**Hand-over after the visit to the rental firm**

They rent handling robots to foundries and machine shops. Units come back battered, full of chips and coolant, and go out again within a day. They want a sealed, air-driven angular gripper with two jaws that open 180° in total, so that the robot can drive straight in over a part. This is a premium product: reliability counts for more than price. Volume is 300 a year.

**Work**
- Part of 6 kg, held by friction alone (0.1, safety factor 2) at 6 bar. The grip point is up to 120 mm ahead of the jaw pivots. Fingers are cut so that the jaws stand parallel in the grip; they must close slightly past parallel for worn fingers.
- Supply 4 to 6.5 bar. The part should stay held if the air fails.
- Close in 0.4 s, open in 0.7 s.
- Pull of 1,200 N on each jaw, away from the body.
- Total opening can be limited to as little as 30° without dismantling.
- Greasing no more often than every 1.5 million cycles, without dismantling.

**Surroundings**
- IP67, -10 to 90 °C.

**Limits**
- 5 kg without fingers.
- With the jaws parallel: 280 mm long, 110 mm wide, 155 mm high, fittings included.

**Must fit**
- Side plate: four M10 screws on 32 x 80 mm, two 8 H7 dowels 80 mm apart.
- Rear plate: four M8 on 44 x 78 mm, centring sleeves 12 H7.
- Existing fingers: 32 mm channel, two M8 threads 25 mm apart, bolted from outside; finger seats 80 mm apart when parallel.
- G1/8 ports (ISO 228), speed adjustable, 6 mm tube.
- Their M8 inductive switch to report the closed grip; provision for a second one for open.

Our shop turns, mills, grinds and assembles. Suppliers cover castings, forgings, mouldings, sheet metal, springs, gears, heat treatment, plating and printed parts.

The designer's answer:

## What the grip demands

Holding 6 kg at friction 0.1 with a factor of 2 takes 6 × 9.81 × 2 / (2 × 0.1) = 589 N at each finger. At 120 mm that is 71 N m a jaw, or 141 N m for both. I rate the gripper at 143 N m.

The full moment is needed only near parallel. Over the rest of the 90° swing the jaws move only themselves and the fingers, so the leverage should rise towards closure.

## From one piston to two jaws

| Option | At the brief's limits | Result |
|---|---|---|
| Rack and pinions, 30 mm pitch radius | 141 / 0.030 = 4.7 kN; even with 300 N from a spring the bore is about 98 mm. Forks outside it exceed 110 mm | Rejected |
| Toggle links | Leverage rises as wanted, but each jaw needs a link and another loaded pin joint | Rejected |
| Pin in a slotted lever | Slot acts as a wedge at closure; one pin a jaw | Chosen |

Jaws that came out through slots in the nose would need bellows, which hot chips cut. I put forked jaws outside a closed housing, on two cross shafts. Only turning shafts pass the walls, and an O-ring seals each end. The shafts are 80 mm apart, so the finger seats lie in the shafts' own planes.

## Wedge and cylinder

Each pin stands 20 mm from the piston's axis. With the jaws parallel it is 17.5 mm behind its shaft, and the slot lies at 10.5° to the travel. The pin is then 20.9 mm along the slot from the foot of the perpendicular to the shaft, so the total moment per newton of piston force is 20.9 / sin 10.5° = 114 mm. Bush friction should leave 103 to 107 mm.

A 55 mm bore with a 16 mm rod has 2,175 mm² on the closing side, or 1,305 N at 6 bar. The spring adds 300 N and the seals take about 80 N. 1,525 N × 0.103 m = 157 N m. A 50 mm bore would give about 132 N m, which is too little. The 55 mm bore leaves about 4 mm of wall in a housing 63 mm thick.

The stroke is 42.8 mm, from 2° past parallel to 90° open. Closing in 0.4 s moves 93 cm³ through a 3 mm feed at about 33 m/s, which is moderate.

With both jaws sharing the force, the worst pin load comes at 6.5 bar and 2° past parallel: (1,414 + 275 − 80) / 2 / sin 8.5° = 5.4 kN. A plain bush would waste moment here, so each pin turns in a full-complement needle bearing 10 x 14 x 15. With a static factor of 3 it needs a rating of over 16 kN. The pin bends at 284 MPa (2.72 kN × 10.25 mm = 27.9 N m on a 10 mm pin), against about 700 MPa in fatigue for steel of 60 HRC.

If one jaw meets the part first, the wedge pushes the crosshead sideways. Two rails in the housing guide it over the last 14° of closing, with 0.035 mm of play after coating. A jaw that meets a fixed part alone takes up to 10.9 kN at its pin; the rails and every part from the bearing to the jaw must still be worked out for that.

## Holding without air

One spring on the rod side closes the jaws. At 5.6 N/mm it gives 275 N closed, 302 N parallel and 514 N open. At 4 bar the opening side gives 950 N, so the jaws still open. The spring alone holds about 30 N m (302 N × 0.1 m), or 125 N a finger: 2.5 kg at friction 0.1 with no safety factor. Holding 6 kg would take 2.35 times the spring, about 1,200 N when open, and 4 bar could not open it. I keep the smaller spring. So that no part drops, a pilot-operated check valve with a hand release must trap the air at the closing port before the design is released. By then a test with the supply cut must also show that it holds 6 kg, and for how long. The model still lacks this valve and its hand release. I have to find one that keeps the speed adjustable and stands no more than 41 mm above the face with the ports (155 − 114), and to lead its pilot line from the opening side.

## Moment out to the fingers

Two M4 screws at 4.4 kN each would hold a round 20 mm shaft to about 26 N m at a friction of 0.15. Each hub carries 44 N m at 6.5 bar when parallel and up to 68 N m at 2° past, so the shaft ends are 15 mm squares in split hubs. A hexagon takes the moment from the lever. It has one side left round, so it enters at one angle only.

The bridge of the fork is 53 mm from the shaft and the corner of the nose 45.8 mm, so the jaw swings clear. Steel forks of about 84 cm³ would add 0.42 kg each and take the gripper to 5.3 kg. Aluminium at the knee sees about 55 MPa in the worst grip, or 80 MPa with its notch, against about 160 MPa in fatigue.

## Pieces and how they are made

At 300 a year, machining from bar and plate beats casting tools, and a billet has no pores in a 4 mm cylinder wall.

| Piece | Material | Process, and what it asks |
|---|---|---|
| Housing | 7075-T6 | Milled in five set-ups, honed, hard anodised; radii in the lever room |
| Nose plate | C45, nickel plated | Milled from flat bar |
| Stop plug | 11SMnPb30, nickel plated | Turned; drilled relief under the broached key |
| Jaws, hub caps | 7075-T6 | Milled |
| End discs, switch cams | Stainless 430 | Laser cut; cams bent |
| Shafts | Stainless 420 | Turned, milled, journals hardened and ground |
| Levers | 16MnCr5 | Milled, broached, case hardened, slot ground; relief at the slot's end |
| Shaft bushes, rod gland | Phosphor bronze | Turned |
| Piston rod with crosshead | 42CrMo4 | Milled, turned, stem hardened, ground |
| Piston | 6061-T6 | Turned, spring pocket milled |
| Rear cover | 6061-T6 | Milled |
| Closing spring | Spring steel, 4.2 mm wire | Coiled, ends ground, shot peened, preset |
| Switch bracket | 6061-T6 | Milled, anodised black |
| Switch cotter | Brass | Turned, tapped off centre |

Bought: needle bearings, drive pins, thrust washers, nitrile O-rings, PTFE guide ring, bonded seal, stop buffer, membrane breather, flow controls, screws and dowels.

## Stops, air and switches

Closing, the piston meets the rear cover. Opening, the head of an M8 x 45 screw in the crosshead meets a nitrile washer in the nose. A 5 mm key reaches that screw through a plugged hole, and grease goes in the same way. Turned out by 27 mm, the screw limits the opening to 20° in total.

Two banjo flow controls sit on the upper narrow side. No cable enters the body. The breather lets air in the head move with the rod. A steel flag on the lower jaw passes 1 mm from an M8 switch in its bracket. The upper jaw has a flag too, and the housing has threads for a second bracket.

## Assembly and service

1. Press in the nose dowels, the gland and the two far bushes. Insert the crosshead with bearings, pins and stop screw.
2. With the nose down, jack piston and spring in with a bridge on the four rear threads. Tighten the piston screw to 15 N m, because the aluminium web under it is only 4 mm. Fit the cover.
3. Slide each lever onto its pin and push its shaft through. Press in the near bushes; add seals and washers.
4. Fit the nose plate and plug, then jaws, caps, discs, bracket and flow controls.

At service the hand release must let out the trapped air before the cover comes off, and the same bridge must hold the piston before its screw is undone. Changing a shaft costs one bush. A turnaround within a day has yet to be timed.

## Check against the brief

| Target | Verdict |
|---|---|
| 6 kg at 120 mm, 6 bar | Met by calculation when parallel: 157 N m against 141; to be tested |
| Past parallel; opens 180° | Met: 2° past; 90° a jaw |
| Part held without air | Missed for 6 kg by friction alone; the spring would need friction of 0.47 at a factor of 2, or shaped fingers, so the check valve has to close the gap |
| 4 to 6.5 bar | Met for opening: 950 N against 514 N plus seals |
| 0.4 s and 0.7 s | To be tested |
| 1,200 N pull a jaw | Met by calculation at the finger seats, with the jaws parallel: 300 N a hub screw against 4.4 kN of preload, about 4 MPa in the bushes against some 40 for the bronze; together with full grip to be worked out and tested |
| Opening limited to 30° | Met: 20° |
| Greasing interval | Planned at 2 million cycles; to be tested |
| IP67, -10 to 90 °C | To be tested; the flow controls' supplier must also confirm 90 °C |
| 5 kg | Met without the check valve: 4.46 kg, which leaves 0.54 kg for it |
| 280 x 110 x 155 mm | Met without the check valve: 247 x 98.4 x 140.2 mm; with it, still to be checked, as only 14.8 mm is left in height |
| Plates, fingers, ports | Plates and ports met in size; the sleeve seats are held to H7 and to 0.04 mm in position, as the general ±0.2 mm could leave a sleeve loose or keep it out. Open for the fingers: the jaws' 32 mm tang has only the general ±0.3 mm and may not enter their channel, so it needs a clearance fit |
| Switches | Met for closed; the second bracket is an accessory |
| Premium cost level | Not costed |

Weak spots still open:
- Leverage falls fast away from parallel: 97 mm at 1° open, 37 mm at 10°. With friction, 1° open leaves about 133 N m, too little for 6 kg. Fingers must grip within 0.5° of parallel, about 1 mm at 120 mm; the buyer must say whether the parts allow it.
- The spring's estimated fatigue factor is 1.24 and depends on shot peening; its maker must confirm it before release.
- The needle bearing's static rating must be confirmed by its supplier.

design.py (build123d, millimetres) builds the pieces and their assembly, and ends with product, the parts list, where each made piece names the folder of its shop programs. Its other words: bodies: what moves as one, the first standing still; joins: how the copies of a body hold; joints: a tree, each at 0 in the pose drawn; flexible: thin and springy; stops: copies that meet at the end of a range; loops: pins that close a linkage; springs: their two ends; order: each copy with the way it comes from, and how far; show: about six seconds of the product at work; stands: false if it is held, hung or bolted down; mounted: what a wall, door or bench holds; along: threaded on before the wire is fixed; part_of: the larger machine; yearly: how many are made in a year; spec: the ratings, loads, sizes and flows of such a product; drives: what moves each axis; tools: tool points with their payload; tolerances: datums, sizes and fits that matter, by piece. Part 1 of 2:

FILE: design.py
"""Sealed pneumatic 180 degree angular gripper, size 100.

x runs along the piston (jaws toward -x, shafts at x = 0), y along the shafts, z across the jaws.
Air at the front port, helped by a spring, draws the piston back and closes the jaws.
"""
import math

from build123d import *


# Shop standards
FIT = 0.04  # slip fit, taken off the shaft
PRESS = 0.05  # interference of the bronze bushes; the housing's hard coat adds 0.025
RUN = 0.07  # off the shafts; pressing the bushes in takes 0.03 of it back
BREAK = 0.4  # broken edge
FINE_BREAK = 0.2  # at counterbores and at the seam of the nose
LEAD = 0.5  # lead-in chamfer
PITCH = {3: 0.5, 4: 0.7, 5: 0.8, 8: 1.25, 10: 1.5}
CORE = {3: 2.5, 4: 3.3, 5: 4.2, 8: 6.8, 10: 8.5}
CLEAR = {3: 3.4, 4: 4.5, 8: 9, 10: 10.5}
CAP_HEAD = {3: (5.5, 2.5), 4: (7, 3), 10: (16, 8)}  # ISO 4762 head diameter and key
SUNK_HEAD = {4: (8.96, 2.5), 8: (17.92, 5)}  # ISO 10642 head diameter and key

# Housing, outside
THICK = 63
BODY_W = 100
HEAD_W = 128
NOSE_X = -32
HEAD_X = 29
REAR_X = 139
HEAD_R = 4
BLEND_R, CREST_R = 16, 1.5
SLOPE_X = HEAD_X + (HEAD_W - BODY_W) / 2
AXIS_Z = HEAD_W / 2  # height of the piston's axis
SHAFT_Z = 40  # each shaft from the piston's axis

# Side mounting face: 4 x M10 on 32 x 80, or M8 from the counterbored side, and two dowels 8 H7
MOUNT_X, MOUNT_DX, MOUNT_DZ = 89, 32, 80
MOUNT_M = 10
MOUNT_TAP = 20
MOUNT_SINK_D = 15
MOUNT_SINK = 12
LOCATE_D = 8
LOCATE_DEEP = 12
LABEL_L, LABEL_W, LABEL_R = 38, 13, 2.5
BADGE_X, BADGE_L, BADGE_W = 12, 43, 14
RECESS, RECESS_SLOPE = 0.2, 45  # the sloped wall leaves no square edge

# Rear mounting face: 4 x M8 with seats for centring sleeves 12 H7
FOOT_DY, FOOT_DZ, FOOT_M, FOOT_TAP, FOOT_DRILL = 44, 78, 8, 16, 20
SLEEVE_D, SLEEVE_DEEP = 12, 2.5

# Air ports G1/8 (ISO 228)
PORT_D, PORT_PITCH, PORT_CORE = 9.73, 0.907, 8.8
PORT_TAP, PORT_DEEP = 8, 11
PORTS = [(61, 10), (127.5, -10)]  # x, y: closing, opening
FEED_D = 3
OUTLET_ANGLES = (-38, 116)

# Slotted link: each pin runs in a straight slot that passes beside its shaft
OPEN, OVERGRIP = 90, 2
PIN_Z = 20
PIN_X = 17.5  # with the jaws parallel
WEDGE = 10.5  # slot against the piston's travel, with the jaws parallel
PIN_DROP = SHAFT_Z - PIN_Z
SLOT_OFFSET = PIN_DROP * math.cos(math.radians(WEDGE)) - PIN_X * math.sin(math.radians(WEDGE))


def pin_x(jaw_angle):
    slant = math.radians(WEDGE + jaw_angle)
    return (PIN_DROP * math.cos(slant) - SLOT_OFFSET) / math.sin(slant)


TRAVEL_BACK = pin_x(-OVERGRIP) - PIN_X
TRAVEL_OUT = PIN_X - pin_x(OPEN)
# With the jaws parallel the wedge gives a lever of 114 mm. The pins roll in their slots on needles, which leaves 107 mm
# with a friction of 0.08 in the bushes and 103 mm with 0.14. 1305 N of air at 6 bar and 300 N of the spring, less 80 N
# for the seals, close the jaws with 157 to 163 N m (143 rated); the spring alone holds 30 N m. A double stroke sweeps 195 cm3.

# Lever room in the head
ROOM_W = 41
ROOM_H, ROOM_R, ROOM_X = 119, 6.5, 20
WELL_H, WELL_X = 100, 32.5

# Two rails on the room's floor guide the crosshead over the last 14 degrees of closing, and take the wedge's side force
CROSS_W = 59
RAIL_PLAY = 0.06  # the hard coat takes 0.025 of it; the crosshead is ground to the measured gap
RAIL_W, RAIL_X, RAIL_Z = 14, 12, 42
RAIL_GAP = CROSS_W + RAIL_PLAY
CHEEK_ROOM = (ROOM_W - RAIL_W) / 2

# Cylinder: the opening feed enters a wider mouth, and both large seals go in over ramps of 14 degrees
BORE = 55
FLOOR_X = 38.5
MOUTH_D, MOUTH_X = 56, 125.5
RAMP_L, RAMP_RISE = 2, 0.5

# Rear cover, from its flange's seat
COVER_Z, COVER_Y, COVER_R, COVER_T = 60, 58, 6, 4
COVER_PLAY = 0.2
COVER_X = REAR_X - COVER_T - COVER_PLAY
COVER_RECESS = (COVER_Z + 2 * COVER_PLAY, COVER_Y + 2 * COVER_PLAY, COVER_R + COVER_PLAY)
COVER_SPIGOT, COVER_CUP_D = 5, 51.2
COVER_GROOVE_D, COVER_GROOVE_W, COVER_GROOVE_Z = 53.7, 2, -4
COVER_M, COVER_SCREW_L, COVER_SCREW_DZ, COVER_SCREW_DY, COVER_SUNK = 4, 12, 49, 45, 0.1
COVER_TAP, COVER_DRILL = 10, 12.5

# Piston, from its front face
PISTON_D, PISTON_L, CROWN = 54.5, 22, 3
PISTON_NECK_D, PISTON_NECK = 50.7, 9.5
PISTON_STOP_D, PISTON_STOP = 36, 0.5
PISTON_HUB_D, PISTON_POCKET_D = 32, 48
GUIDE_D, GUIDE_W, GUIDE_Z = 52, 4.2, 1.8
SEAL_D, SEAL_W, SEAL_Z = 50.7, 3.3, 7.5
SOCKET, WEB, SCREW_ROOM_D = 6, 4, 17
SOCKET_GROOVE_D, SOCKET_GROOVE_W, SOCKET_GROOVE_Z = 18.3, 2, 2
PISTON_M, PISTON_SCREW_L = 10, 20
BONDED_ID, BONDED_WEB, BONDED_OD, BONDED_T, BONDED_LIP = 10.7, 12.6, 16, 1.5, 0.22
PISTON_X = COVER_X - PISTON_STOP - PISTON_L - TRAVEL_BACK

# Rod with its crosshead, from the line of the pins
ROD_D = 16
ROD_L = PISTON_X + SOCKET - PIN_X
ROD_TAP, ROD_LEAD_L, ROD_LEAD = 18, 1.5, 0.5
ROD_RELIEF_D, ROD_RELIEF_W, ROD_RELIEF_RAMP, ROD_RELIEF_R = 15.4, 2.5, 1.1, 0.6  # undercut DIN 509 E
CROSS_X, CROSS_T, CROSS_FRONT_R, CROSS_REAR_R = 9.5, 17, 5, 2.5
PIN_D, PIN_L = 10, 40
CUP_D, CUP_L, CUP_WALL, CUP_SEAT_D = 14, 15, 0.5, 13.98  # needle bearing F-1015 in an N6 seat
CUP_SEAT, CUP_SHOULDER_D = (CROSS_T + CUP_L) / 2, 12
CUP_RELIEF_D, CUP_RELIEF_W = 14.4, 0.8  # the wheel that grinds the seat runs out here
NEEDLES, ROLLING_D = 24, 1.5
STOP_M, STOP_L, STOP_TAP = 8, 45, 20

# Rod gland, from the lever room's floor
GLAND_D, GLAND_L = 26, 30
GLAND_SPIGOT = FLOOR_X - WELL_X
GLAND_FLANGE_D, GLAND_FLANGE = 37, 5
GLAND_BODY_D = 27
GLAND_GROOVE_D, GLAND_GROOVE_W, GLAND_GROOVE_Z = 23.6, 2, 2
ROD_GROOVE_D, ROD_GROOVE_W, ROD_GROOVE_Z = 20.3, 3.3, 24

# Closing spring of shot-peened valve spring wire: 5.6 N/mm, 275 to 514 N, shear 450 to 850 MPa, a safety of 1.24 against
# fatigue, 10 mm short of solid when open
SPRING_WIRE, SPRING_D, SPRING_COILS, SPRING_FREE = 4.2, 46.5, 7.5, 142
SPRING_END_X = PISTON_X + PISTON_L - CROWN

# Lever, with its slot along x
LEVER_W, LEVER_GAP, GAP_X, GAP_R, HEX_R = 36, 20, -7, 1, 1.5
LEVER_HUB_R = 16.5
LEVER_L, LEVER_BACK = 28, 1
PRONG, PRONG_NOSE = 26.5, 2.5
BELLY_X, BELLY, BELLY_R, TIP_R = 7, 30, 10, 3
SLOT_W, SLOT_LEAD = PIN_D + 0.05, 1
SLOT_END, SLOT_RELIEF_D = 9.3, 10.3  # the wheel runs out in the relief; the pin turns back 2 mm before its centre

# Shafts and their bushes
SHAFT_D, SHAFT_LEAD = 20, 1
HEX_AF, HEX_D, HEX_LEAD, HEX_PLAY = 21, 23.6, 0.6, 0.2
WAIST_D, WAIST_ANGLE, WAIST_R = 19, 60, 1.5
SQUARE, SQUARE_R = 15, 0.5
BUSH_D, BUSH_L, BUSH_FLANGE_D, BUSH_FLANGE = 28, 12.6, 33, 2
BUSH_SEAL_D, BUSH_SEAL_W = 23.2, 2.7
GREASE_D, GREASE_W, GREASE_Z = 21, 1.5, -8
BUSH_SINK_D, BUSH_SINK, BUSH_LEAD = 34, 2.65, 0.8
BUSH_Y = THICK / 2 - BUSH_SINK + BUSH_FLANGE  # outer face
WASHER_D, WASHER_T = 28, 1
SQUARE_Y = BUSH_Y + WASHER_T - SQUARE_R  # root of the square

# Jaws, from the shaft's axis
FORK_W, FORK_GAP = 90, 64  # 0.3 of play over the thrust washers
HUB_R = 20
HUB_Y = 43
THROAT_X, THROAT_R = -53, 6
SHOULDER_X, TANG_R = -69, 5.5
TIP_X, TANG_W = -108, 32
KNEE_X, KNEE_R = -35, 3.5
STEP_X, RELIEF_R = -15, 22
UPPER_RELIEFS, LOWER_RELIEFS = (-1, 1), (1,)  # the legs whose step is hollowed
FINGER_X = (-73, -98)  # finger seat: 2 x M8 at 25
FINGER_M, FINGER_SINK_D, FINGER_SINK = 8, 15, 9
SPLIT = 0.2  # half of the gap that the cap screws draw on
NOTCH_X = (SQUARE - FIT) / 2
HUB_MID_Y = (FORK_GAP / 2 + HUB_Y) / 2
CAP_M, CAP_SCREW_L, CAP_SCREW_Z = 4, 20, 14
CAP_SINK_D, CAP_SEAT_X = 7.5, 8.5
CAP_TAP, CAP_DRILL = 14, 17
SHAFT_Y = HUB_Y + 0.2
DISC_D, DISC_T = 38.5, 2
DISC_FLAT, FLAT_DISC_ANGLE = 12.5, 10
FLAG_W, FLAG_R, FLAG_BEND_R = 7, 22, 2
FLAG_L = 10  # down over the hub, into the switch's sight
FLAG_X = FLAG_R - FLAG_BEND_R
LOBED_CAM_ANGLE = -96  # as set: it comes before the switch at full opening
DISC_M, DISC_SCREW_L = 4, 12
DISC_TAP, DISC_DRILL = 12, 15

# Nose plate
PLATE_T = 7
NOSE_CORD, NOSE_GROOVE_W, NOSE_GROOVE, NOSE_LAND = 2, 2.7, 1.55, 0.2
NOSE_SEAL_OUT = NOSE_LAND + NOSE_GROOVE_W / 2
NOSE_SEAL = (ROOM_H + 2 * NOSE_SEAL_OUT, ROOM_W + 2 * NOSE_SEAL_OUT, ROOM_R + NOSE_SEAL_OUT)  # middle of the groove
NOSE_M, NOSE_SCREW_L, NOSE_SINK_D, NOSE_SINK = 4, 12, 7.5, 4.2
NOSE_TAP, NOSE_DRILL, NOSE_Y = 11, 13.5, 26.5
NOSE_SCREWS = [(z, y) for z in (-34, -12, 12, 34) for y in (-NOSE_Y, NOSE_Y)]  # a driver reaches them between the closed jaws
NOSE_DOWELS = [(0, -NOSE_Y), (0, NOSE_Y)]
DOWEL_D, DOWEL_L, DOWEL_SEAT_D, DOWEL_IN, DOWEL_SLIP_D, DOWEL_SLIP = 4, 10, 3.98, 6, 4.1, 4.5
PLUG_HEAD_D, PLUG_HEAD = 17, 2.5
PLUG_M, PLUG_PITCH, PLUG_L, PLUG_LEAD = 8, 1, 5.3, 0.6
PLUG_NECK_D, PLUG_NECK, PLUG_KEY, PLUG_KEY_DEEP = 6.4, 1.5, 4, 2.5
PLUG_SEAL_D, PLUG_GROOVE_W, PLUG_GROOVE = 10.5, 2, 1.15
BUFFER_ID, BUFFER_D, BUFFER_T, BUFFER_SEAT_D, BUFFER_SEAT = 6.4, 18, 2, 18.1, 1.5
VENT_M, VENT_L, VENT_Z = 5, 4, 30  # a hose to clean air can take the vent's place
VENT_HEAD_D, VENT_HEAD, VENT_SINK_D = 8, 2, 9
STOP_X = NOSE_X - BUFFER_SEAT + BUFFER_T + TRAVEL_OUT
STOP_SINK_D = SUNK_HEAD[STOP_M][0] - 2 * (PIN_X - CROSS_X - STOP_X)  # screwed home, the stop allows 180 degrees

# Bracket for an M8 inductive switch, from the middle of its seat
BRACKET_X, BRACKET_Z = 35.5, 40.7
BRACKET_L, BRACKET_W, BRACKET_H, BRACKET_R = 15.5, 21.5, 11.5, 1.5
SWITCH_D, SWITCH_H = 8, 5
BRACKET_M, BRACKET_PITCH, BRACKET_ROW = 3, 7.5, 6.7
BRACKET_SINK_D, BRACKET_SINK = 6, 3.2
BRACKET_SCREW_L, CLAMP_SCREW_L = 14, 8
BRACKET_TAP, BRACKET_DRILL = 6.5, 8.5
COTTER_D, COTTER_TOP_D, COTTER_L, COTTER_ROW, COTTER_POCKET = 7, 4.6, 3, 6.2, 4
BRACKET_SCREWS = [(-BRACKET_PITCH / 2, -BRACKET_ROW), (BRACKET_PITCH / 2, -BRACKET_ROW), (0, BRACKET_ROW)]
BRACKET_HOLES = [(BRACKET_X + a * BRACKET_PITCH / 2, b * (BRACKET_Z - BRACKET_ROW)) for a in (-1, 1) for b in (-1, 1)]

# Banjo flow control G1/8 for 6 mm tube, from its seat
BANJO_RING_D, BANJO_RING, BANJO_SEAL_D, BANJO_SEAL = 14, 3.5, 13.2, 1.2
BANJO_W, BANJO_H, BANJO_BALL_D, BANJO_BORE = 14, 14, 19.6, 10
BANJO_HEX, BANJO_HEX_H, BANJO_COLLAR_D, BANJO_COLLAR = 14, 4.5, 13.6, 1.5
BANJO_THREAD_L, BANJO_WAIST_D, BANJO_WAIST, BANJO_AIR_D = 6, 7.5, 7, 4.5
NEEDLE_D, NEEDLE_H = 5.5, 2.7
OUTLET_D, OUTLET_L, TUBE_D = 11, 17.5, 6
SEAM, SEAM_BACK, COLLET_D, COLLET_L = 0.3, 1.5, 9.5, 0.8
RELEASE_D, RELEASE_T, RELEASE_NECK_D, RELEASE_L, RELEASE_IN, RELEASE_BEAD = 11.5, 1.8, 8, 4, 5, 0.5
OUTLET_Z = BANJO_RING + BANJO_H / 2

# Ratings
BAR, BAR_MOST = 6, 6.5
JAW_MOMENT, JAW_PULL = 88, 1200  # the moment is that of one jaw at 6.5 bar; 71.5 are rated at 6
CLOSING_AREA = math.pi / 4 * (BORE**2 - ROD_D**2)

UP = (Align.CENTER, Align.CENTER, Align.MIN)
DOWN = (Align.CENTER, Align.CENTER, Align.MAX)


def seat(d, depth, lead=BREAK):
    """A hole with a chamfered mouth at each open location."""
    CounterSinkHole(d / 2, d / 2 + lead, depth, counter_sink_angle=90)


def tapped(m, depth, drilled):
    seat(m, depth, 0.05 * m)
    Hole(CORE[m] / 2, drilled)


def ring_cut(inner_d, outer_d, z, width):
    """Takes a ring about the z axis out of a turned piece."""
    with BuildPart(mode=Mode.PRIVATE) as ring:
        with BuildSketch(Plane.XY.offset(z)):
            Circle(outer_d / 2)
            Circle(inner_d / 2, mode=Mode.SUBTRACT)
        extrude(amount=width)
    add(ring.part, mode=Mode.SUBTRACT)


def rims(part, *places):
    """The circular edges at the given (diameter, z)."""
    return [e for e in part.edges().filter_by(GeomType.CIRCLE) if any(abs(2 * e.radius - d) < 0.005 and abs(e.arc_center.Z - z) < 0.005 for d, z in places)]


def grown(rectangle, by):
    """Length, width and radius of a rounded rectangle that is larger all round."""
    length, width, radius = rectangle
    return length + 2 * by, width + 2 * by, radius + by


def across(x):
    """A plane square to the piston that looks toward the jaws: its x is the product's z."""
    return Plane((x, 0, 0), x_dir=(0, 0, 1), z_dir=(-1, 0, 0))


def broad(side, y):
    """A plane square to the shafts that looks outward on that side."""
    return Plane((0, side * y, 0), x_dir=(1, 0, 0), z_dir=(0, side, 0))


def housing_outline():
    with BuildSketch() as outline:
        with BuildLine():
            Polyline((NOSE_X, 0), (NOSE_X, HEAD_W / 2), (HEAD_X, HEAD_W / 2), (SLOPE_X, BODY_W / 2), (REAR_X, BODY_W / 2), (REAR_X, 0))
            mirror(about=Plane.XZ)
        make_face()
        fillet(outline.vertices().filter_by_position(Axis.X, SLOPE_X - 1, SLOPE_X + 1), BLEND_R)
        chamfer([v for v in outline.vertices() if abs(v.X - REAR_X) < 0.01 and abs(v.Y) > 1], LEAD)
        fillet(outline.vertices().filter_by_position(Axis.X, HEAD_X - 1, HEAD_X + 1), CREST_R)
    return outline.sketch


def make_housing():
    rear = Plane((REAR_X, 0, 0), x_dir=(0, 0, 1), z_dir=(1, 0, 0))
    with BuildPart() as housing:
        with BuildSketch(Plane.XZ):
            add(housing_outline())
        extrude(amount=THICK / 2, both=True)
        chamfer([e for e in housing.edges() if abs(e.center().Y) > THICK / 2 - 0.01 and e.center().X > NOSE_X + 1], BREAK)
        with BuildSketch(across(REAR_X)):
            RectangleRounded(HEAD_W, THICK, HEAD_R)
        extrude(amount=REAR_X - NOSE_X, mode=Mode.INTERSECT)
        chamfer(housing.faces().sort_by(Axis.X)[0].edges(), FINE_BREAK)
        # lever room, in three depths round the rails
        with BuildSketch(across(RAIL_X)):
            RectangleRounded(ROOM_H, ROOM_W, ROOM_R)
        extrude(amount=RAIL_X - NOSE_X, mode=Mode.SUBTRACT)
        with BuildSketch(across(ROOM_X)):
            with GridLocations(0, ROOM_W - CHEEK_ROOM, 1, 2):
                RectangleRounded(ROOM_H, CHEEK_ROOM, ROOM_R)
            with GridLocations(ROOM_H / 2 + RAIL_Z, 0, 2, 1):
                RectangleRounded(ROOM_H / 2 - RAIL_Z, ROOM_W, ROOM_R)
        extrude(amount=ROOM_X - RAIL_X, mode=Mode.SUBTRACT)
        with BuildSketch(across(WELL_X)):
            with GridLocations(0, ROOM_W - CHEEK_ROOM, 1, 2):
                RectangleRounded(WELL_H, CHEEK_ROOM, ROOM_R)
            Rectangle(RAIL_GAP, ROOM_W)
        extrude(amount=WELL_X - RAIL_X, mode=Mode.SUBTRACT)
        chamfer([e for e in housing.edges().filter_by(Axis.Y) if abs(e.center().X - RAIL_X) < 0.01 and abs(2 * abs(e.center().Z) - RAIL_GAP) < 0.01], LEAD)
        with Locations(across(NOSE_X)):
            with Locations(*NOSE_SCREWS):
                tapped(NOSE_M, NOSE_TAP, NOSE_DRILL)
            with Locations(*NOSE_DOWELS):
                seat(DOWEL_SEAT_D, DOWEL_IN + 1, 0.3)
        # cylinder, with the seats of cover and gland
        with BuildSketch():
            with BuildLine():
                Polyline((FLOOR_X, 0), (FLOOR_X, BORE / 2), (MOUTH_X - RAMP_L, BORE / 2), (MOUTH_X, MOUTH_D / 2), (COVER_X - RAMP_L, MOUTH_D / 2),
                         (COVER_X, MOUTH_D / 2 + RAMP_RISE), (COVER_X, 0), close=True)
            make_face()
        revolve(axis=Axis.X, mode=Mode.SUBTRACT)
        with BuildSketch(rear):
            RectangleRounded(*COVER_RECESS)
        extrude(amount=COVER_X - REAR_X, mode=Mode.SUBTRACT)
        chamfer(housing.faces().sort_by(Axis.X)[-1].inner_wires()[0].edges(), BREAK)
        with Locations(rear):
            with Locations((0, 0, COVER_X - REAR_X)):
                with GridLocations(COVER_SCREW_DZ, COVER_SCREW_DY, 2, 2):
                    tapped(COVER_M, COVER_TAP, COVER_DRILL)
            with Locations((0, 0, FLOOR_X - REAR_X)):
                seat(GLAND_D, GLAND_SPIGOT, LEAD)
            with GridLocations(FOOT_DZ, FOOT_DY, 2, 2):
                seat(SLEEVE_D, SLEEVE_DEEP)
                with Locations((0, 0, -SLEEVE_DEEP)):
                    tapped(FOOT_M, FOOT_TAP - SLEEVE_DEEP, FOOT_DRILL - SLEEVE_DEEP)
        # bush seats, and the threads and counterbores of the broad faces
        for side in (-1, 1):
            with Locations(broad(side, THICK / 2)):
                with Locations((0, SHAFT_Z), (0, -SHAFT_Z)):
                    seat(BUSH_SINK_D, BUSH_SINK)
                    with Locations((0, 0, -BUSH_SINK)):
                        seat(BUSH_D, THICK / 2, BUSH_LEAD)
        with Locations(broad(-1, THICK / 2)):
            with Locations((MOUNT_X, 0)):
                with GridLocations(MOUNT_DX, MOUNT_DZ, 2, 2):
                    tapped(MOUNT_M, MOUNT_TAP, THICK)
                with GridLocations(0, MOUNT_DZ, 1, 2):
                    seat(LOCATE_D, LOCATE_DEEP)
        with Locations(broad(1, THICK / 2)):
            with Locations((MOUNT_X, 0)):
                with GridLocations(MOUNT_DX, MOUNT_DZ, 2, 2):
                    seat(MOUNT_SINK_D, MOUNT_SINK, FINE_BREAK)
            with Locations(*BRACKET_HOLES):
                tapped(BRACKET_M, BRACKET_TAP, BRACKET_DRILL)
        with BuildSketch(-broad(-1, THICK / 2)):
            with Locations((MOUNT_X, 0)):
                RectangleRounded(LABEL_W, LABEL_L, LABEL_R)
        extrude(amount=RECESS, taper=RECESS_SLOPE, mode=Mode.SUBTRACT)
        with BuildSketch(-broad(1, THICK / 2)):
            with Locations((BADGE_X, 0)):
                SlotOverall(BADGE_L, BADGE_W, rotation=90)
        extrude(amount=RECESS, taper=RECESS_SLOPE, mode=Mode.SUBTRACT)
        # air ports
        with Locations(Plane.XY.offset(BODY_W / 2)):
            with Locations(*PORTS):
                seat(PORT_D, PORT_TAP, 0.2)
                Hole(PORT_CORE / 2, PORT_DEEP)
                Hole(FEED_D / 2, (BODY_W - BORE) / 2 + 4)
    return housing.part


def make_nose_plate():
    with BuildPart() as plate:
        with BuildSketch():
            RectangleRounded(HEAD_W, THICK, HEAD_R)
        extrude(amount=PLATE_T)
        chamfer(plate.edges().filter_by(Plane.XY), BREAK)
        with BuildSketch():
            RectangleRounded(*grown(NOSE_SEAL, NOSE_GROOVE_W / 2))
            RectangleRounded(*grown(NOSE_SEAL, -NOSE_GROOVE_W / 2), mode=Mode.SUBTRACT)
        extrude(amount=NOSE_GROOVE, mode=Mode.SUBTRACT)
        ring_cut(PLUG_SEAL_D, PLUG_SEAL_D + 2 * PLUG_GROOVE_W, PLATE_T - PLUG_GROOVE, PLUG_GROOVE)
        Cylinder(BUFFER_SEAT_D / 2, BUFFER_SEAT, align=UP, mode=Mode.SUBTRACT)
        with Locations((0, 0, PLATE_T)):
            with Locations(*NOSE_SCREWS):
                seat(NOSE_SINK_D, NOSE_SINK, FINE_BREAK)
                Hole(CLEAR[NOSE_M] / 2)
            Hole(PLUG_M / 2)
            with Locations((VENT_Z, 0)):
                seat(VENT_SINK_D, VENT_HEAD, FINE_BREAK)
                Hole(VENT_M / 2)
        with Locations(Plane((0, 0, 0), z_dir=(0, 0, -1), x_dir=(1, 0, 0))):
            with Locations(*NOSE_DOWELS):
                seat(DOWEL_SLIP_D, DOWEL_SLIP, 0.3)
    return plate.part


def make_stop_plug():
    """Shuts the hole through which the opening stop is set and the link is greased."""
    with BuildPart() as plug:
        Cylinder(PLUG_HEAD_D / 2, PLUG_HEAD, align=UP)
        Cylinder(PLUG_M / 2, PLUG_L, align=DOWN)
        chamfer(rims(plug, (PLUG_HEAD_D, PLUG_HEAD)), BREAK)
        chamfer(rims(plug, (PLUG_M, -PLUG_L)), PLUG_LEAD)
        ring_cut(PLUG_NECK_D, PLUG_M, -PLUG_NECK, PLUG_NECK)
        with BuildSketch(Plane.XY.offset(PLUG_HEAD)):
            RegularPolygon(PLUG_KEY / 2, 6, major_radius=False)
        extrude(amount=-PLUG_KEY_DEEP, mode=Mode.SUBTRACT)
        with Locations((0, 0, PLUG_HEAD)):
            Hole(PLUG_KEY / 2 - 0.001, PLUG_KEY_DEEP + 1)
    return plug.part


def jaw_plan():
    with BuildSketch() as plan:
        with BuildLine():
            Polyline((THROAT_X, 0), (THROAT_X, FORK_GAP / 2), (-SPLIT, FORK_GAP / 2), (-SPLIT, FORK_W / 2), (SHOULDER_X, FORK_W / 2), (SHOULDER_X, TANG_W / 2), (TIP_X, TANG_W / 2), (TIP_X, 0))
            mirror(about=Plane.XZ)
        make_face()
        fillet([v for v in plan.vertices() if abs(v.X - THROAT_X) < 0.01 and abs(v.Y) > 1], THROAT_R)
        fillet([v for v in plan.vertices() if abs(v.X - SHOULDER_X) < 0.01 and abs(v.Y) < TANG_W], TANG_R)
        chamfer([v for v in plan.vertices() if abs(v.X + SPLIT) < 0.01 and abs(v.Y) < HUB_MID_Y], LEAD)  # leads over the thrust washers
    return plan.sketch


def jaw(relieved):
    """A fork that straddles the head. On the relieved sides its step is hollowed to clear a full disc."""
    with BuildPart() as fork:
        with BuildSketch():
            add(jaw_plan())
        extrude(amount=HUB_R, both=True)
        with BuildSketch(Plane.XZ) as side_view:
            Polygon((0, HUB_R), (TIP_X, HUB_R), (TIP_X, 0), (KNEE_X, 0), (STEP_X, -HUB_R), (0, -HUB_R), align=None)
            fillet(side_view.vertices().filter_by_position(Axis.X, KNEE_X - 1, KNEE_X + 1), KNEE_R)
            Rectangle(2 * NOTCH_X, SQUARE, mode=Mode.SUBTRACT)  # takes half of the shaft's square
        extrude(amount=FORK_W, both=True, mode=Mode.INTERSECT)
        for side in (-1, 1):
            with BuildSketch(broad(side, HUB_Y)):
                Rectangle(-2 * STEP_X, 3 * HUB_R)
                if side in relieved:
                    Circle(RELIEF_R)
            extrude(amount=FORK_W / 2 - HUB_Y, mode=Mode.SUBTRACT)
        with Locations(*[(x, 0, HUB_R) for x in FINGER_X]):
            seat(FINGER_SINK_D, FINGER_SINK, 0.2)
            Hole(CLEAR[FINGER_M] / 2)
        with Locations(Plane.YZ.offset(-SPLIT)):
            with GridLocations(2 * HUB_MID_Y, 2 * CAP_SCREW_Z, 2, 2):
                tapped(CAP_M, CAP_TAP, CAP_DRILL)
            with Locations((HUB_MID_Y, -CAP_SCREW_Z), (-HUB_MID_Y, -CAP_SCREW_Z)):
                Hole(CORE[CAP_M] / 2, -KNEE_X - 10)  # the inner holes run out in the slope
    return fork.part


def make_upper_jaw():
    return jaw(UPPER_RELIEFS)


def make_lower_jaw():
    return jaw(LOWER_RELIEFS)


def make_hub_cap():
    with BuildPart() as cap:
        with BuildSketch(Plane.XZ):
            Circle(HUB_R)
            split(bisect_by=Plane.YZ.offset(SPLIT))
            Rectangle(2 * NOTCH_X, SQUARE, mode=Mode.SUBTRACT)
        extrude(amount=(HUB_Y - FORK_GAP / 2) / 2, both=True)
        with Locations(Plane.YZ.offset(HUB_R)):
            with GridLocations(0, 2 * CAP_SCREW_Z, 1, 2):
                CounterBoreHole(CLEAR[CAP_M] / 2, CAP_SINK_D / 2, HUB_R - CAP_SEAT_X)
    return cap.part


def make_end_disc():
    with BuildPart() as disc:
        with BuildSketch():
            Circle(DISC_D / 2)
            Circle(CLEAR[DISC_M] / 2, mode=Mode.SUBTRACT)
        extrude(amount=DISC_T)
    return disc.part


def lobed_outline():
    with BuildSketch() as outline:
        with BuildLine():
            rim = CenterArc((0, 0), DISC_D / 2, 0, 360, mode=Mode.PRIVATE)
            root = Line((FLAG_X, -FLAG_W / 2), (FLAG_X, FLAG_W / 2))
            rise = PointArcTangentLine(root @ 0, rim, Side.LEFT)
            fall = PointArcTangentLine(root @ 1, rim, Side.RIGHT)
            ThreePointArc(fall @ 1, (-DISC_D / 2, 0), rise @ 1)
        make_face()
        Circle(CLEAR[DISC_M] / 2, mode=Mode.SUBTRACT)
    return outline.sketch


def flatted_outline():
    with BuildSketch() as outline:
        add(lobed_outline())
        split(bisect_by=Plane.YZ.rotated((0, 0, FLAT_DISC_ANGLE)).offset(-DISC_FLAT))
    return outline.sketch


def flagged(outline):
    """A disc whose lobe is bent down as a flag. A switch 25 from the shaft sees it 1 off, and stays 3.7 off the hub screws."""
    with BuildPart() as cam:
        with BuildSketch():
            add(outline)
        extrude(amount=DISC_T)
        with BuildSketch(Plane.XZ):
            with Locations((FLAG_X, -FLAG_BEND_R)):
                Circle(FLAG_BEND_R + DISC_T)
                Circle(FLAG_BEND_R, mode=Mode.SUBTRACT)
                Rectangle(FLAG_L, FLAG_L, align=Align.MIN, mode=Mode.INTERSECT)
            with Locations((FLAG_R, -FLAG_L)):
                Rectangle(DISC_T, FLAG_L - FLAG_BEND_R, align=Align.MIN)
        extrude(amount=FLAG_W / 2, both=True)
    return cam.part


def make_lobed_cam():
    """Turned under its screw, it trips a switch on the upper seat at the wanted opening."""
    return flagged(lobed_outline())


def make_flatted_disc():
    """Turned under its screw, it trips the switch in the bracket at the grip. Its flat clears the step of the leg that is not hollowed."""
    return flagged(flatted_outline())


def keyed_hexagon(af):
    """Five flats; the sixth, toward -x, is left out, so that the shaft enters its lever at one angle only."""
    with BuildSketch() as section:
        corner = af / math.sqrt(3)
        Polygon((0, -corner), (af / 2, -corner / 2), (af / 2, corner / 2), (0, corner), (-af, 0), align=None)
    return section.sketch


def make_shaft():
    """The hexagon takes the lever's moment, the two squares pass it on to the fork. The waist lets the crosshead pass."""
    journal = SHAFT_D - RUN
    flank = (HEX_D - WAIST_D) / 2 / math.tan(math.radians(WAIST_ANGLE))
    with BuildPart() as shaft:
        Cylinder(HEX_D / 2, LEVER_W)
        chamfer(shaft.edges().filter_by(GeomType.CIRCLE), SHAFT_LEAD)
        with BuildSketch():
            add(keyed_hexagon(HEX_AF - FIT))
        extrude(amount=LEVER_W, both=True, mode=Mode.INTERSECT)
        Cylinder(journal / 2, 2 * SHAFT_Y)
        with BuildSketch(Plane.XZ) as waist:
            Polygon((HEX_D / 2, LEVER_GAP / 2), (WAIST_D / 2, LEVER_GAP / 2 - flank), (WAIST_D / 2, flank - LEVER_GAP / 2), (HEX_D / 2, -LEVER_GAP / 2), align=None)
            fillet(waist.vertices().group_by(Axis.X)[0], WAIST_R)
        revolve(axis=Axis.Z, mode=Mode.SUBTRACT)
        chamfer(rims(shaft, (journal, SHAFT_Y), (journal, -SHAFT_Y)), SHAFT_LEAD)
        for plane in (Plane.XZ, Plane.YZ):
            with BuildSketch(plane):
                with GridLocations(SQUARE - FIT + SHAFT_D, 2 * SQUARE_Y + SHAFT_D, 2, 2):
                    RectangleRounded(SHAFT_D, SHAFT_D, SQUARE_R)
            extrude(amount=SHAFT_D, both=True, mode=Mode.SUBTRACT)
        with Locations(Plane.XY.offset(SHAFT_Y), (-Plane.XY).offset(SHAFT_Y)):
            tapped(DISC_M, DISC_TAP, DISC_DRILL)
    return shaft.part


def lever_outline():
    with BuildSketch() as outline:
        with BuildLine() as rim:
            hub = CenterArc((0, 0), LEVER_HUB_R, 0, 360, mode=Mode.PRIVATE)
            back = PointArcTangentLine((LEVER_L, LEVER_BACK), hub, Side.RIGHT)
            belly = PointArcTangentLine((BELLY_X, -BELLY), hub, Side.LEFT)
            ThreePointArc(back @ 1, (-LEVER_HUB_R, 0), belly @ 1)
            Polyline(belly @ 0, (LEVER_L - PRONG_NOSE, -PRONG), (LEVER_L, PRONG_NOSE - PRONG), back @ 0)
        make_face()
        fillet(outline.vertices().sort_by_distance(belly @ 0)[0], BELLY_R)
        fillet(outline.vertices().sort_by_distance(back @ 0)[0], TIP_R)
    return outline.sketch


def lever_hole():
    with BuildSketch() as hole:
        add(keyed_hexagon(HEX_AF))
        fillet([v for v in hole.vertices() if v.X > -HEX_AF / 4], HEX_R)
        Circle((HEX_D + HEX_PLAY) / 2, mode=Mode.INTERSECT)
    return hole.sketch.rotate(Axis.Z, WEDGE)


def make_lever():
    """Two slotted cheeks on one hub; an arm of the crosshead runs between them."""
    with BuildPart() as lever:
        with BuildSketch() as cheek:
            add(lever_outline())
            with Locations((SLOT_END, -SLOT_OFFSET)):
                Rectangle(LEVER_L, SLOT_W, align=(Align.MIN, Align.CENTER), mode=Mode.SUBTRACT)
                Circle(SLOT_RELIEF_D / 2, mode=Mode.SUBTRACT)
            chamfer([v for v in cheek.vertices() if abs(v.X - LEVER_L) < 0.01 and abs(abs(v.Y + SLOT_OFFSET) - SLOT_W / 2) < 0.01], SLOT_LEAD)
            add(lever_hole(), mode=Mode.SUBTRACT)
        extrude(amount=LEVER_W / 2, both=True)
        with Locations(Plane.XY.offset(LEVER_W / 2), (-Plane.XY).offset(LEVER_W / 2)):
            seat(HEX_AF - 0.02, 1, HEX_LEAD)
        with BuildSketch(Plane.XZ):
            with Locations((GAP_X, 0)):
                RectangleRounded(2 * LEVER_L, LEVER_GAP, GAP_R, align=(Align.MIN, Align.CENTER))
        extrude(amount=2 * BELLY, both=True, mode=Mode.SUBTRACT)
    return lever.part


def make_shaft_bush():
    """Bronze bearing, with a groove for grease and the shaft's seal in its mouth."""
    with BuildPart() as bush:
        Cylinder((BUSH_D + PRESS) / 2, BUSH_L, align=DOWN)
        Cylinder(BUSH_FLANGE_D / 2, BUSH_FLANGE, align=DOWN)
        CounterBoreHole(SHAFT_D / 2, BUSH_SEAL_D / 2, BUSH_SEAL_W)
        chamfer(rims(bush, (BUSH_D + PRESS, -BUSH_L), (SHAFT_D, -BUSH_L)), LEAD)
        chamfer(rims(bush, (BUSH_FLANGE_D, 0), (BUSH_SEAL_D, 0)), 0.3)
        ring_cut(SHAFT_D / 2, GREASE_D, GREASE_Z, GREASE_W)
    return bush.part


def make_piston_rod():
    rod = ROD_D - FIT
    with BuildPart() as piece:
        with BuildSketch() as crosshead:
            Rectangle(2 * CROSS_X, CROSS_W)
            fillet(crosshead.vertices().group_by(Axis.X)[0], CROSS_FRONT_R)
            fillet(crosshead.vertices().group_by(Axis.X)[-1], CROSS_REAR_R)  # these lead it between the rails
        extrude(amount=CROSS_T / 2, both=True)
        with BuildSketch():
            with BuildLine():
                root = RadiusArc((CROSS_X, ROD_RELIEF_D / 2 + ROD_RELIEF_R), (CROSS_X + ROD_RELIEF_R, ROD_RELIEF_D / 2), -ROD_RELIEF_R)
                Polyline(root @ 1, (CROSS_X + ROD_RELIEF_W - ROD_RELIEF_RAMP, ROD_RELIEF_D / 2), (CROSS_X + ROD_RELIEF_W, rod / 2),
                         (ROD_L - ROD_LEAD_L, rod / 2), (ROD_L, rod / 2 - ROD_LEAD), (ROD_L, 0), (CROSS_X, 0), root @ 0)
            make_face()
        revolve(axis=Axis.X)
        with Locations((0, PIN_Z, CROSS_T / 2), (0, -PIN_Z, CROSS_T / 2)):
            seat(CUP_SEAT_D, CUP_SEAT)
            Hole(CUP_SHOULDER_D / 2)
            with Locations((0, 0, -CUP_SEAT)):
                Cylinder(CUP_RELIEF_D / 2, CUP_RELIEF_W, align=UP, mode=Mode.SUBTRACT)
        with Locations(Plane.YZ.offset(ROD_L)):
            tapped(PISTON_M, ROD_TAP, ROD_L + CROSS_X - STOP_TAP)
        with Locations(across(-CROSS_X)):
            CounterSinkHole(STOP_M / 2, STOP_SINK_D / 2, STOP_TAP + 1, counter_sink_angle=90)
    return piece.part


def make_piston():
    skirt, top = PISTON_L - PISTON_NECK, PISTON_L + PISTON_STOP
    with BuildPart() as piston:
        Cylinder(PISTON_D / 2, skirt, align=UP)
        Cylinder(PISTON_NECK_D / 2, PISTON_L, align=UP)  # enters the cover's cup
        Cylinder(PISTON_STOP_D / 2, top, align=UP)  # meets the cover at the end of the overgrip
        chamfer(rims(piston, (PISTON_D, 0), (PISTON_D, skirt), (PISTON_NECK_D, PISTON_L)), LEAD)
        ring_cut(GUIDE_D, BORE, GUIDE_Z, GUIDE_W)
        ring_cut(SEAL_D, BORE, SEAL_Z, SEAL_W)
        ring_cut(PISTON_HUB_D, PISTON_POCKET_D, 0, PISTON_L - CROWN)  # seats the spring
        with Locations((0, 0, top)):
            seat(SCREW_ROOM_D, top - SOCKET - WEB)
            Hole(CLEAR[PISTON_M] / 2)
        with Locations(-Plane.XY):
            seat(ROD_D, SOCKET, LEAD)
        ring_cut(ROD_D / 2, SOCKET_GROOVE_D, SOCKET_GROOVE_Z, SOCKET_GROOVE_W)  # its O-ring shuts the closing chamber off from the hollow rod
    return piston.part


def make_rod_gland():
    """Its flange centres the spring."""
    with BuildPart() as gland:
        Cylinder((GLAND_D + PRESS) / 2, GLAND_SPIGOT, align=UP)
        with Locations((0, 0, GLAND_SPIGOT)):
            Cylinder(GLAND_FLANGE_D / 2, GLAND_FLANGE, align=UP)
            Cylinder(GLAND_BODY_D / 2, GLAND_L - GLAND_SPIGOT, align=UP)
        Hole(ROD_D / 2)
        chamfer(rims(gland, (GLAND_D + PRESS, 0), (ROD_D, 0), (ROD_D, GLAND_L), (GLAND_BODY_D, GLAND_L)), LEAD)
        ring_cut(GLAND_GROOVE_D, GLAND_FLANGE_D, GLAND_GROOVE_Z, GLAND_GROOVE_W)
        ring_cut(ROD_D / 2, ROD_GROOVE_D, ROD_GROOVE_Z, ROD_GROOVE_W)
    return gland.part


def make_rear_cover():
    spigot = MOUTH_D - 2 * FIT
    with BuildPart() as cover:
        with BuildSketch():
            RectangleRounded(COVER_Z, COVER_Y, COVER_R)
        extrude(amount=COVER_T)
        chamfer(cover.edges().group_by(Axis.Z)[-1], BREAK)
        with BuildSketch():
            Circle(spigot / 2)
            Circle(COVER_CUP_D / 2, mode=Mode.SUBTRACT)
        extrude(amount=-COVER_SPIGOT)
        chamfer(rims(cover, (spigot, -COVER_SPIGOT), (COVER_CUP_D, -COVER_SPIGOT)), BREAK)
        ring_cut(COVER_GROOVE_D, MOUTH_D, COVER_GROOVE_Z, COVER_GROOVE_W)
        with Locations((0, 0, COVER_T)):
            with GridLocations(COVER_SCREW_DZ, COVER_SCREW_DY, 2, 2):
                CounterSinkHole(CLEAR[COVER_M] / 2, SUNK_HEAD[COVER_M][0] / 2 + COVER_SUNK, COVER_T, counter_sink_angle=90)
    return cover.part


def tube(outer_d, inner_d, length):
    with BuildPart() as sleeve:
        with BuildSketch():
            Circle(outer_d / 2)
            Circle(inner_d / 2, mode=Mode.SUBTRACT)
        extrude(amount=length)
    return sleeve.part


def make_spring():
    return tube(SPRING_D, SPRING_D - 2 * SPRING_WIRE, SPRING_END_X - FLOOR_X)


def make_switch_bracket():
    with BuildPart() as bracket:
        with BuildSketch():
            RectangleRounded(BRACKET_L, BRACKET_W, BRACKET_R)
        extrude(amount=BRACKET_H)
        chamfer(bracket.edges().group_by(Axis.Z)[-1], BREAK)
        with BuildSketch(Plane.YZ):
            with Locations((0, SWITCH_H)):
                Circle(SWITCH_D / 2)
        extrude(amount=BRACKET_L, both=True, mode=Mode.SUBTRACT)
        with Locations((0, 0, BRACKET_H)):
            with Locations(*BRACKET_SCREWS):
                CounterBoreHole(CLEAR[BRACKET_M] / 2, BRACKET_SINK_D / 2, BRACKET_SINK)
        with Locations((0, COTTER_ROW)):
            Cylinder(COTTER_D / 2, COTTER_POCKET, align=UP, mode=Mode.SUBTRACT)
    return bracket.part


def make_switch_cotter():
    """Its screw draws the cone up against the flank of the switch; the thread is off centre, so that it cannot spin."""
    outer = COTTER_D - 0.1
    with BuildPart() as cotter:
        Cylinder(outer / 2, COTTER_L, align=DOWN)
        chamfer(rims(cotter, (outer, 0)), (outer - COTTER_TOP_D) / 2)
        with Locations((0, BRACKET_ROW - COTTER_ROW)):
            Hole(BRACKET_M / 2)
    return cotter.part


# Bought parts

def key_socket(af, z, depth):
    with BuildPart(mode=Mode.PRIVATE) as key:
        with BuildSketch(Plane.XY.offset(z)):
            RegularPolygon(af / 2, 6, major_radius=False)
        extrude(amount=-depth)
    add(key.part, mode=Mode.SUBTRACT)


def make_cap_screw(m, length):
    head, key = CAP_HEAD[m]
    with BuildPart() as screw:
        Cylinder(head / 2, m, align=UP)
        Cylinder(m / 2, length, align=DOWN)
        chamfer(rims(screw, (head, m), (m, -length)), 0.1 * m)
        key_socket(key, m, 0.55 * m)
    return screw.part


def make_sunk_screw(m, length):
    head, key = SUNK_HEAD[m]
    with BuildPart() as screw:
        Cone(m / 2, head / 2, (head - m) / 2, align=DOWN)
        Cylinder(m / 2, length, align=DOWN)
        chamfer(rims(screw, (m, -length)), 0.1 * m)
        key_socket(key, 0, 0.38 * m)
    return screw.part


def make_button_screw():
    with BuildPart() as screw:
        with BuildSketch(Plane.XZ):
            with BuildLine():
                Polyline((1.6, 2.2), (0, 2.2), (0, -DISC_SCREW_L), (DISC_M / 2, -DISC_SCREW_L), (DISC_M / 2, 0), (3.8, 0), (3.8, 0.35))
                RadiusArc((1.6, 2.2), (3.8, 0.35), 4.2)
            make_face()
        revolve(axis=Axis.Z)
        key_socket(2.5, 2.2, 1.4)
    return screw.part


def make_breather_vent():
    with BuildPart() as vent:
        Cylinder(VENT_HEAD_D / 2, VENT_HEAD, align=UP)
        Cylinder(VENT_M / 2, VENT_L, align=DOWN)
        chamfer(rims(vent, (VENT_HEAD_D, VENT_HEAD), (VENT_M, -VENT_L)), BREAK)
        key_socket(3, VENT_HEAD, VENT_HEAD - 0.2)
        with Locations((0, 0, -VENT_L)):
            Cylinder(1.25, VENT_L, align=UP, mode=Mode.SUBTRACT)  # up to the membrane
    return vent.part


def make_needle_cup():
    with BuildPart() as cup:
        Cylinder(CUP_D / 2, CUP_L)
        fillet(cup.edges().filter_by(GeomType.CIRCLE), 0.8 * CUP_WALL)
        Cylinder(CUP_D / 2 - CUP_WALL, CUP_L - 2 * CUP_WALL, mode=Mode.SUBTRACT)
        Hole(PIN_D / 2 + 0.2 * ROLLING_D)
    return cup.part


def make_needles():
    """A full set, without a cage; its grease holds it together."""
    with BuildPart() as needles:
        with BuildSketch():
            Circle((PIN_D + 1.2 * ROLLING_D) / 2)
            Circle((PIN_D + 0.8 * ROLLING_D) / 2, mode=Mode.SUBTRACT)
            with PolarLocations((PIN_D + ROLLING_D) / 2, NEEDLES):
                Circle(ROLLING_D / 2 - 0.01)
        extrude(amount=CUP_L / 2 - CUP_WALL - 0.1, both=True)
    return needles.part


def make_pin(d, length):
    with BuildPart() as pin:
        Cylinder(d / 2, length, align=UP)
        chamfer(pin.edges().filter_by(GeomType.CIRCLE), BREAK)
    return pin.part


def make_o_ring(bore, cord):
    with BuildPart() as ring:
        Torus((bore + cord) / 2, cord / 2)
    return ring.part


def make_nose_seal():
    """An O-ring, as it lies in the plate's groove."""
    length, width, radius = NOSE_SEAL
    with BuildPart() as ring:
        with BuildSketch(mode=Mode.PRIVATE) as groove:
            RectangleRounded(length, width, radius)
        with BuildSketch(Plane.YZ):
            with Locations((width / 2, 0)):
                Circle(NOSE_CORD / 2)
        sweep(path=groove.wire())
    return ring.part


def make_guide_ring():
    with BuildPart() as ring:
        add(tube(BORE - FIT, GUIDE_D, GUIDE_W - 0.2))
        Box(BORE, 1.5, 3 * GUIDE_W, align=(Align.MIN, Align.CENTER, Align.CENTER), mode=Mode.SUBTRACT)
    return ring.part


def make_bonded_lip():
    r, w, t = BONDED_ID / 2, BONDED_WEB / 2, BONDED_T
    with BuildPart() as lip:
        with BuildSketch(Plane.XZ):
            Polygon((r, 0.3 * t), (r + 0.25, -BONDED_LIP), (r + 0.5, -BONDED_LIP), (w, 0), (w, t), (r + 0.5, t + BONDED_LIP), (r + 0.25, t + BONDED_LIP), (r, 0.7 * t), align=None)
        revolve(axis=Axis.Z)
    return lip.part


def make_flow_control_stem():
    top = BANJO_RING + BANJO_H
    with BuildPart() as stem:
        with BuildSketch(Plane.XY.offset(top + BANJO_COLLAR)):
            RegularPolygon(BANJO_HEX / 2, 6, major_radius=False, rotation=12)
            Circle(0.55 * BANJO_HEX, mode=Mode.INTERSECT)
        extrude(amount=BANJO_HEX_H)
        chamfer(stem.edges().group_by(Axis.Z)[-1], BREAK)
        with Locations((0, 0, top)):
            Cylinder(BANJO_COLLAR_D / 2, BANJO_COLLAR, align=UP)
            Cylinder(BANJO_BORE / 2, top, align=DOWN)
            Cylinder(NEEDLE_D / 2, BANJO_COLLAR + BANJO_HEX_H + NEEDLE_H, align=UP)
        Cylinder(PORT_D / 2, BANJO_THREAD_L, align=DOWN)
        chamfer(stem.edges().group_by(Axis.Z)[-1], LEAD)
        with Locations(Location((0, 0, top + BANJO_COLLAR + BANJO_HEX_H + NEEDLE_H), (0, 0, 110))):
            Box(2 * NEEDLE_D, 1, 3, mode=Mode.SUBTRACT)  # the throttle needle's slot
        ring_cut(BANJO_WAIST_D, BANJO_W, OUTLET_Z - BANJO_WAIST / 2, BANJO_WAIST)
        with Locations((0, 0, OUTLET_Z)):
            Cylinder(BANJO_AIR_D / 2 - 0.25, BANJO_W, rotation=(0, 90, 0), mode=Mode.SUBTRACT)
        with Locations((0, 0, -BANJO_THREAD_L)):
            Cylinder(BANJO_AIR_D / 2, BANJO_THREAD_L + OUTLET_Z + 3, align=UP, mode=Mode.SUBTRACT)
    return stem.part

def make_flow_control_ring():
    with BuildPart() as ring:
        add(tube(BANJO_RING_D, BANJO_BORE, BANJO_RING))
        Cylinder(BANJO_SEAL_D / 2, BANJO_SEAL, align=UP, mode=Mode.SUBTRACT)
    return ring.part


def make_flow_control_body():
    with BuildPart() as body:
        Box(BANJO_W, BANJO_W, BANJO_H)
        Sphere(BANJO_BALL_D / 2, mode=Mode.INTERSECT)
        with BuildSketch(Plane.YZ):
            Circle(OUTLET_D / 2)
        extrude(amount=OUTLET_L)
        chamfer(body.edges().group_by(Axis.X)[-1], LEAD)
        with BuildSketch(Plane.YZ.offset(OUTLET_L - SEAM_BACK)):
            Circle(OUTLET_D)
            Circle(OUTLET_D / 2 - SEAM, mode=Mode.SUBTRACT)
        extrude(amount=SEAM, mode=Mode.SUBTRACT)
        with BuildSketch(Plane.YZ.offset(OUTLET_L)):
            Circle(COLLET_D / 2)
        extrude(amount=COLLET_L)  # rim of the collet's guide
        Hole(BANJO_BORE / 2)
        with Locations(Plane.YZ.offset(OUTLET_L)):
            CounterBoreHole(BANJO_AIR_D / 2, TUBE_D / 2, OUTLET_L - BANJO_W / 2, OUTLET_L)
            with Locations((0, 0, -RELEASE_IN)):
                Cylinder(RELEASE_NECK_D / 2, RELEASE_IN + COLLET_L, align=UP, mode=Mode.SUBTRACT)
                Cylinder(RELEASE_NECK_D / 2 + RELEASE_BEAD, 2 * RELEASE_BEAD, align=UP, mode=Mode.SUBTRACT)
    return body.part


def make_flow_control_release():
    with BuildPart() as release:
        with Locations((0, 0, RELEASE_L)):
            Cylinder(RELEASE_NECK_D / 2, RELEASE_L + RELEASE_IN, align=DOWN)
            Cylinder(RELEASE_D / 2, RELEASE_T, align=DOWN)
        with Locations((0, 0, -RELEASE_IN)):
            Cylinder(RELEASE_NECK_D / 2 + RELEASE_BEAD, 2 * RELEASE_BEAD, align=UP)
        Hole(TUBE_D / 2)
        fillet(rims(release, (RELEASE_D, RELEASE_L), (TUBE_D, RELEASE_L)), 0.6)
    return release.part


# Places

CENTRE = Pos(0, 0, AXIS_Z)
UPPER = CENTRE * Pos(0, 0, SHAFT_Z)
LOWER = CENTRE * Rot(180, 0, 0) * Pos(0, 0, SHAFT_Z)
JAWS = (UPPER, LOWER)
SIDES = (-1, 1)
FLAT = Rot(90, 0, 0)  # lays a piece's xy into the plane in which the jaws swing
NOSE = CENTRE * across(NOSE_X).location
COVER = CENTRE * Location((COVER_X, 0, 0), (0, 90, 0))
PINS = [CENTRE * Pos(PIN_X, 0, level * PIN_Z) * FLAT for level in (1, -1)]
BRACKET = CENTRE * Pos(BRACKET_X, 0, -BRACKET_Z) * broad(1, THICK / 2).location
BANJOS = [CENTRE * Location((x, y, BODY_W / 2), (0, 0, angle)) for (x, y), angle in zip(PORTS, OUTLET_ANGLES)]


def on_axis(x):
    return CENTRE * Location((x, 0, 0), (0, 90, 0))


def on_shaft(level, side, y):
    """On the upper (1) or lower (-1) shaft, looking outward on that side."""
    return CENTRE * Pos(0, 0, level * SHAFT_Z) * broad(side, y).location


def on_all_shaft_ends(y):
    return [on_shaft(level, side, y) for level in (1, -1) for side in SIDES]


if __name__ == "__main__":
    hub_cap, shaft, lever, bush, end_disc = make_hub_cap(), make_shaft(), make_lever(), make_shaft_bush(), make_end_disc()
    cup, needles, cover_screw = make_needle_cup(), make_needles(), make_sunk_screw(COVER_M, COVER_SCREW_L)
    hub_screw, short_screw, bracket_screw = make_cap_screw(CAP_M, CAP_SCREW_L), make_cap_screw(NOSE_M, NOSE_SCREW_L), make_cap_screw(BRACKET_M, BRACKET_SCREW_L)
    drive_pin, dowel = make_pin(PIN_D, PIN_L), make_pin(DOWEL_D, DOWEL_L)
    shaft_seal, washer = make_o_ring(SHAFT_D, 2), tube(WASHER_D, SHAFT_D, WASHER_T)
    stem, banjo, release, banjo_ring = make_flow_control_stem(), make_flow_control_body(), make_flow_control_release(), make_flow_control_ring()
    banjo_seal = make_o_ring(BANJO_BORE, 1.5)
    assembly = Compound(children=[
        CENTRE * make_housing(),  # Housing-1
        NOSE * make_nose_plate(),  # Nose plate-1
        NOSE * Pos(0, 0, NOSE_GROOVE / 2) * make_nose_seal(),  # Nose O-ring-1
        NOSE * Pos(0, 0, BUFFER_SEAT - BUFFER_T) * tube(BUFFER_D, BUFFER_ID, BUFFER_T),  # Stop buffer-1
        *[NOSE * Pos(u, v, PLATE_T - NOSE_SINK) * short_screw for u, v in NOSE_SCREWS],  # Nose screw
        *[NOSE * Pos(u, v, -DOWEL_IN) * dowel for u, v in NOSE_DOWELS],  # Nose dowel
        NOSE * Pos(0, 0, PLATE_T) * make_stop_plug(),  # Stop plug-1
        NOSE * Pos(0, 0, PLATE_T - PLUG_GROOVE / 2) * make_o_ring(PLUG_SEAL_D, 1.5),  # Plug O-ring-1
        NOSE * Pos(VENT_Z, 0, PLATE_T - VENT_HEAD) * make_breather_vent(),  # Breather vent-1
        on_axis(WELL_X) * make_rod_gland(),  # Rod gland-1
        on_axis(WELL_X + GLAND_GROOVE_Z + GLAND_GROOVE_W / 2) * make_o_ring(23.5, 1.5),  # Gland O-ring-1
        on_axis(WELL_X + ROD_GROOVE_Z + ROD_GROOVE_W / 2) * make_o_ring(15.5, 2.5),  # Rod seal-1
        COVER * make_rear_cover(),  # Rear cover-1
        COVER * Pos(0, 0, COVER_GROOVE_Z + COVER_GROOVE_W / 2) * make_o_ring(53, 1.5),  # Cover O-ring-1
        *[COVER * Pos(a * COVER_SCREW_DZ / 2, b * COVER_SCREW_DY / 2, COVER_T - COVER_SUNK) * cover_screw for a in SIDES for b in SIDES],  # Cover screw
        on_axis(FLOOR_X) * make_spring(),  # Closing spring-1
        on_axis(PISTON_X) * make_piston(),  # Piston-1
        on_axis(PISTON_X + SEAL_Z + SEAL_W / 2) * make_o_ring(50.5, 2.5),  # Piston seal-1
        on_axis(PISTON_X + SOCKET_GROOVE_Z + SOCKET_GROOVE_W / 2) * make_o_ring(15.5, 1.5),  # Rod end O-ring-1
        on_axis(PISTON_X + GUIDE_Z + 0.1) * make_guide_ring(),  # Piston guide ring-1
        on_axis(PISTON_X + SOCKET + WEB) * tube(BONDED_OD, BONDED_WEB, BONDED_T),  # Bonded seal ring-1
        on_axis(PISTON_X + SOCKET + WEB) * make_bonded_lip(),  # Bonded seal lip-1
        on_axis(PISTON_X + SOCKET + WEB + BONDED_T) * make_cap_screw(PISTON_M, PISTON_SCREW_L),  # Piston screw, thread lock-1
        CENTRE * Pos(PIN_X, 0, 0) * FLAT * make_piston_rod(),  # Piston rod-1
        *[place * cup for place in PINS],  # Needle cup
        *[place * needles for place in PINS],  # Needles
        *[place * Pos(0, 0, -PIN_L / 2) * drive_pin for place in PINS],  # Drive pin
        CENTRE * across(STOP_X).location * make_sunk_screw(STOP_M, STOP_L),  # Opening stop screw-1
        *[place * bush for place in on_all_shaft_ends(BUSH_Y)],  # Shaft bush
        *[place * shaft_seal for place in on_all_shaft_ends(BUSH_Y - BUSH_SEAL_W / 2)],  # Shaft seal
        *[place * washer for place in on_all_shaft_ends(BUSH_Y)],  # Thrust washer
        *[place * FLAT * shaft for place in JAWS],  # Shaft
        *[place * FLAT * Rot(0, 0, -WEDGE) * lever for place in JAWS],  # Lever
        UPPER * make_upper_jaw(),  # Upper jaw-1
        LOWER * make_lower_jaw(),  # Lower jaw-1
        *[place * Pos(0, side * HUB_MID_Y, 0) * hub_cap for place in JAWS for side in SIDES],  # Hub cap
        *[place * Location((CAP_SEAT_X, side * HUB_MID_Y, row * CAP_SCREW_Z), (0, 90, 0)) * hub_screw for place in JAWS for side in SIDES for row in SIDES],  # Hub screw
        *[on_shaft(level, -1, SHAFT_Y) * end_disc for level in (1, -1)],  # End disc
        on_shaft(1, 1, SHAFT_Y) * Rot(0, 0, LOBED_CAM_ANGLE) * make_lobed_cam(),  # Lobed switch cam-1
        on_shaft(-1, 1, SHAFT_Y) * make_flatted_disc(),  # Flatted end disc-1
        *[place * short_screw for place in (on_shaft(1, -1, SHAFT_Y + DISC_T), on_shaft(1, 1, SHAFT_Y + DISC_T), on_shaft(-1, 1, SHAFT_Y + DISC_T))],  # Disc screw
        on_shaft(-1, -1, SHAFT_Y + DISC_T) * make_button_screw(),  # Button screw-1
        BRACKET * make_switch_bracket(),  # Switch bracket-1
        *[BRACKET * Pos(a * BRACKET_PITCH / 2, -BRACKET_ROW, BRACKET_H - BRACKET_SINK) * bracket_screw for a in SIDES],  # Bracket screw
        BRACKET * Pos(0, COTTER_ROW, COTTER_POCKET) * make_switch_cotter(),  # Switch cotter-1
        BRACKET * Pos(0, BRACKET_ROW, BRACKET_H - BRACKET_SINK) * make_cap_screw(BRACKET_M, CLAMP_SCREW_L),  # Switch clamp screw-1
        *[place * stem for place in BANJOS],  # Flow control stem
        *[place * banjo_ring for place in BANJOS],  # Flow control ring
        *[place * Pos(0, 0, BANJO_SEAL / 2) * banjo_seal for place in BANJOS],  # Flow control O-ring
        *[place * Pos(0, 0, OUTLET_Z) * banjo for place in BANJOS],  # Flow control body
        *[place * Location((OUTLET_L, 0, OUTLET_Z), (0, 90, 0)) * release for place in BANJOS],  # Flow control release
    ])


def copies(name, *numbers):
    return [f"{name}-{n}" for n in numbers]


def thread(male, d, pitch, start, end):
    return {"male": male, "d": d, "pitch": pitch, "from": start, "to": end}


def o_ring(size):
    return {"bought": f"ORING {size}", "material": "rubber NBR", "finish": "black rubber"}


def put(names, way, travel):
    return {"put": names, "from": way, "travel": travel}
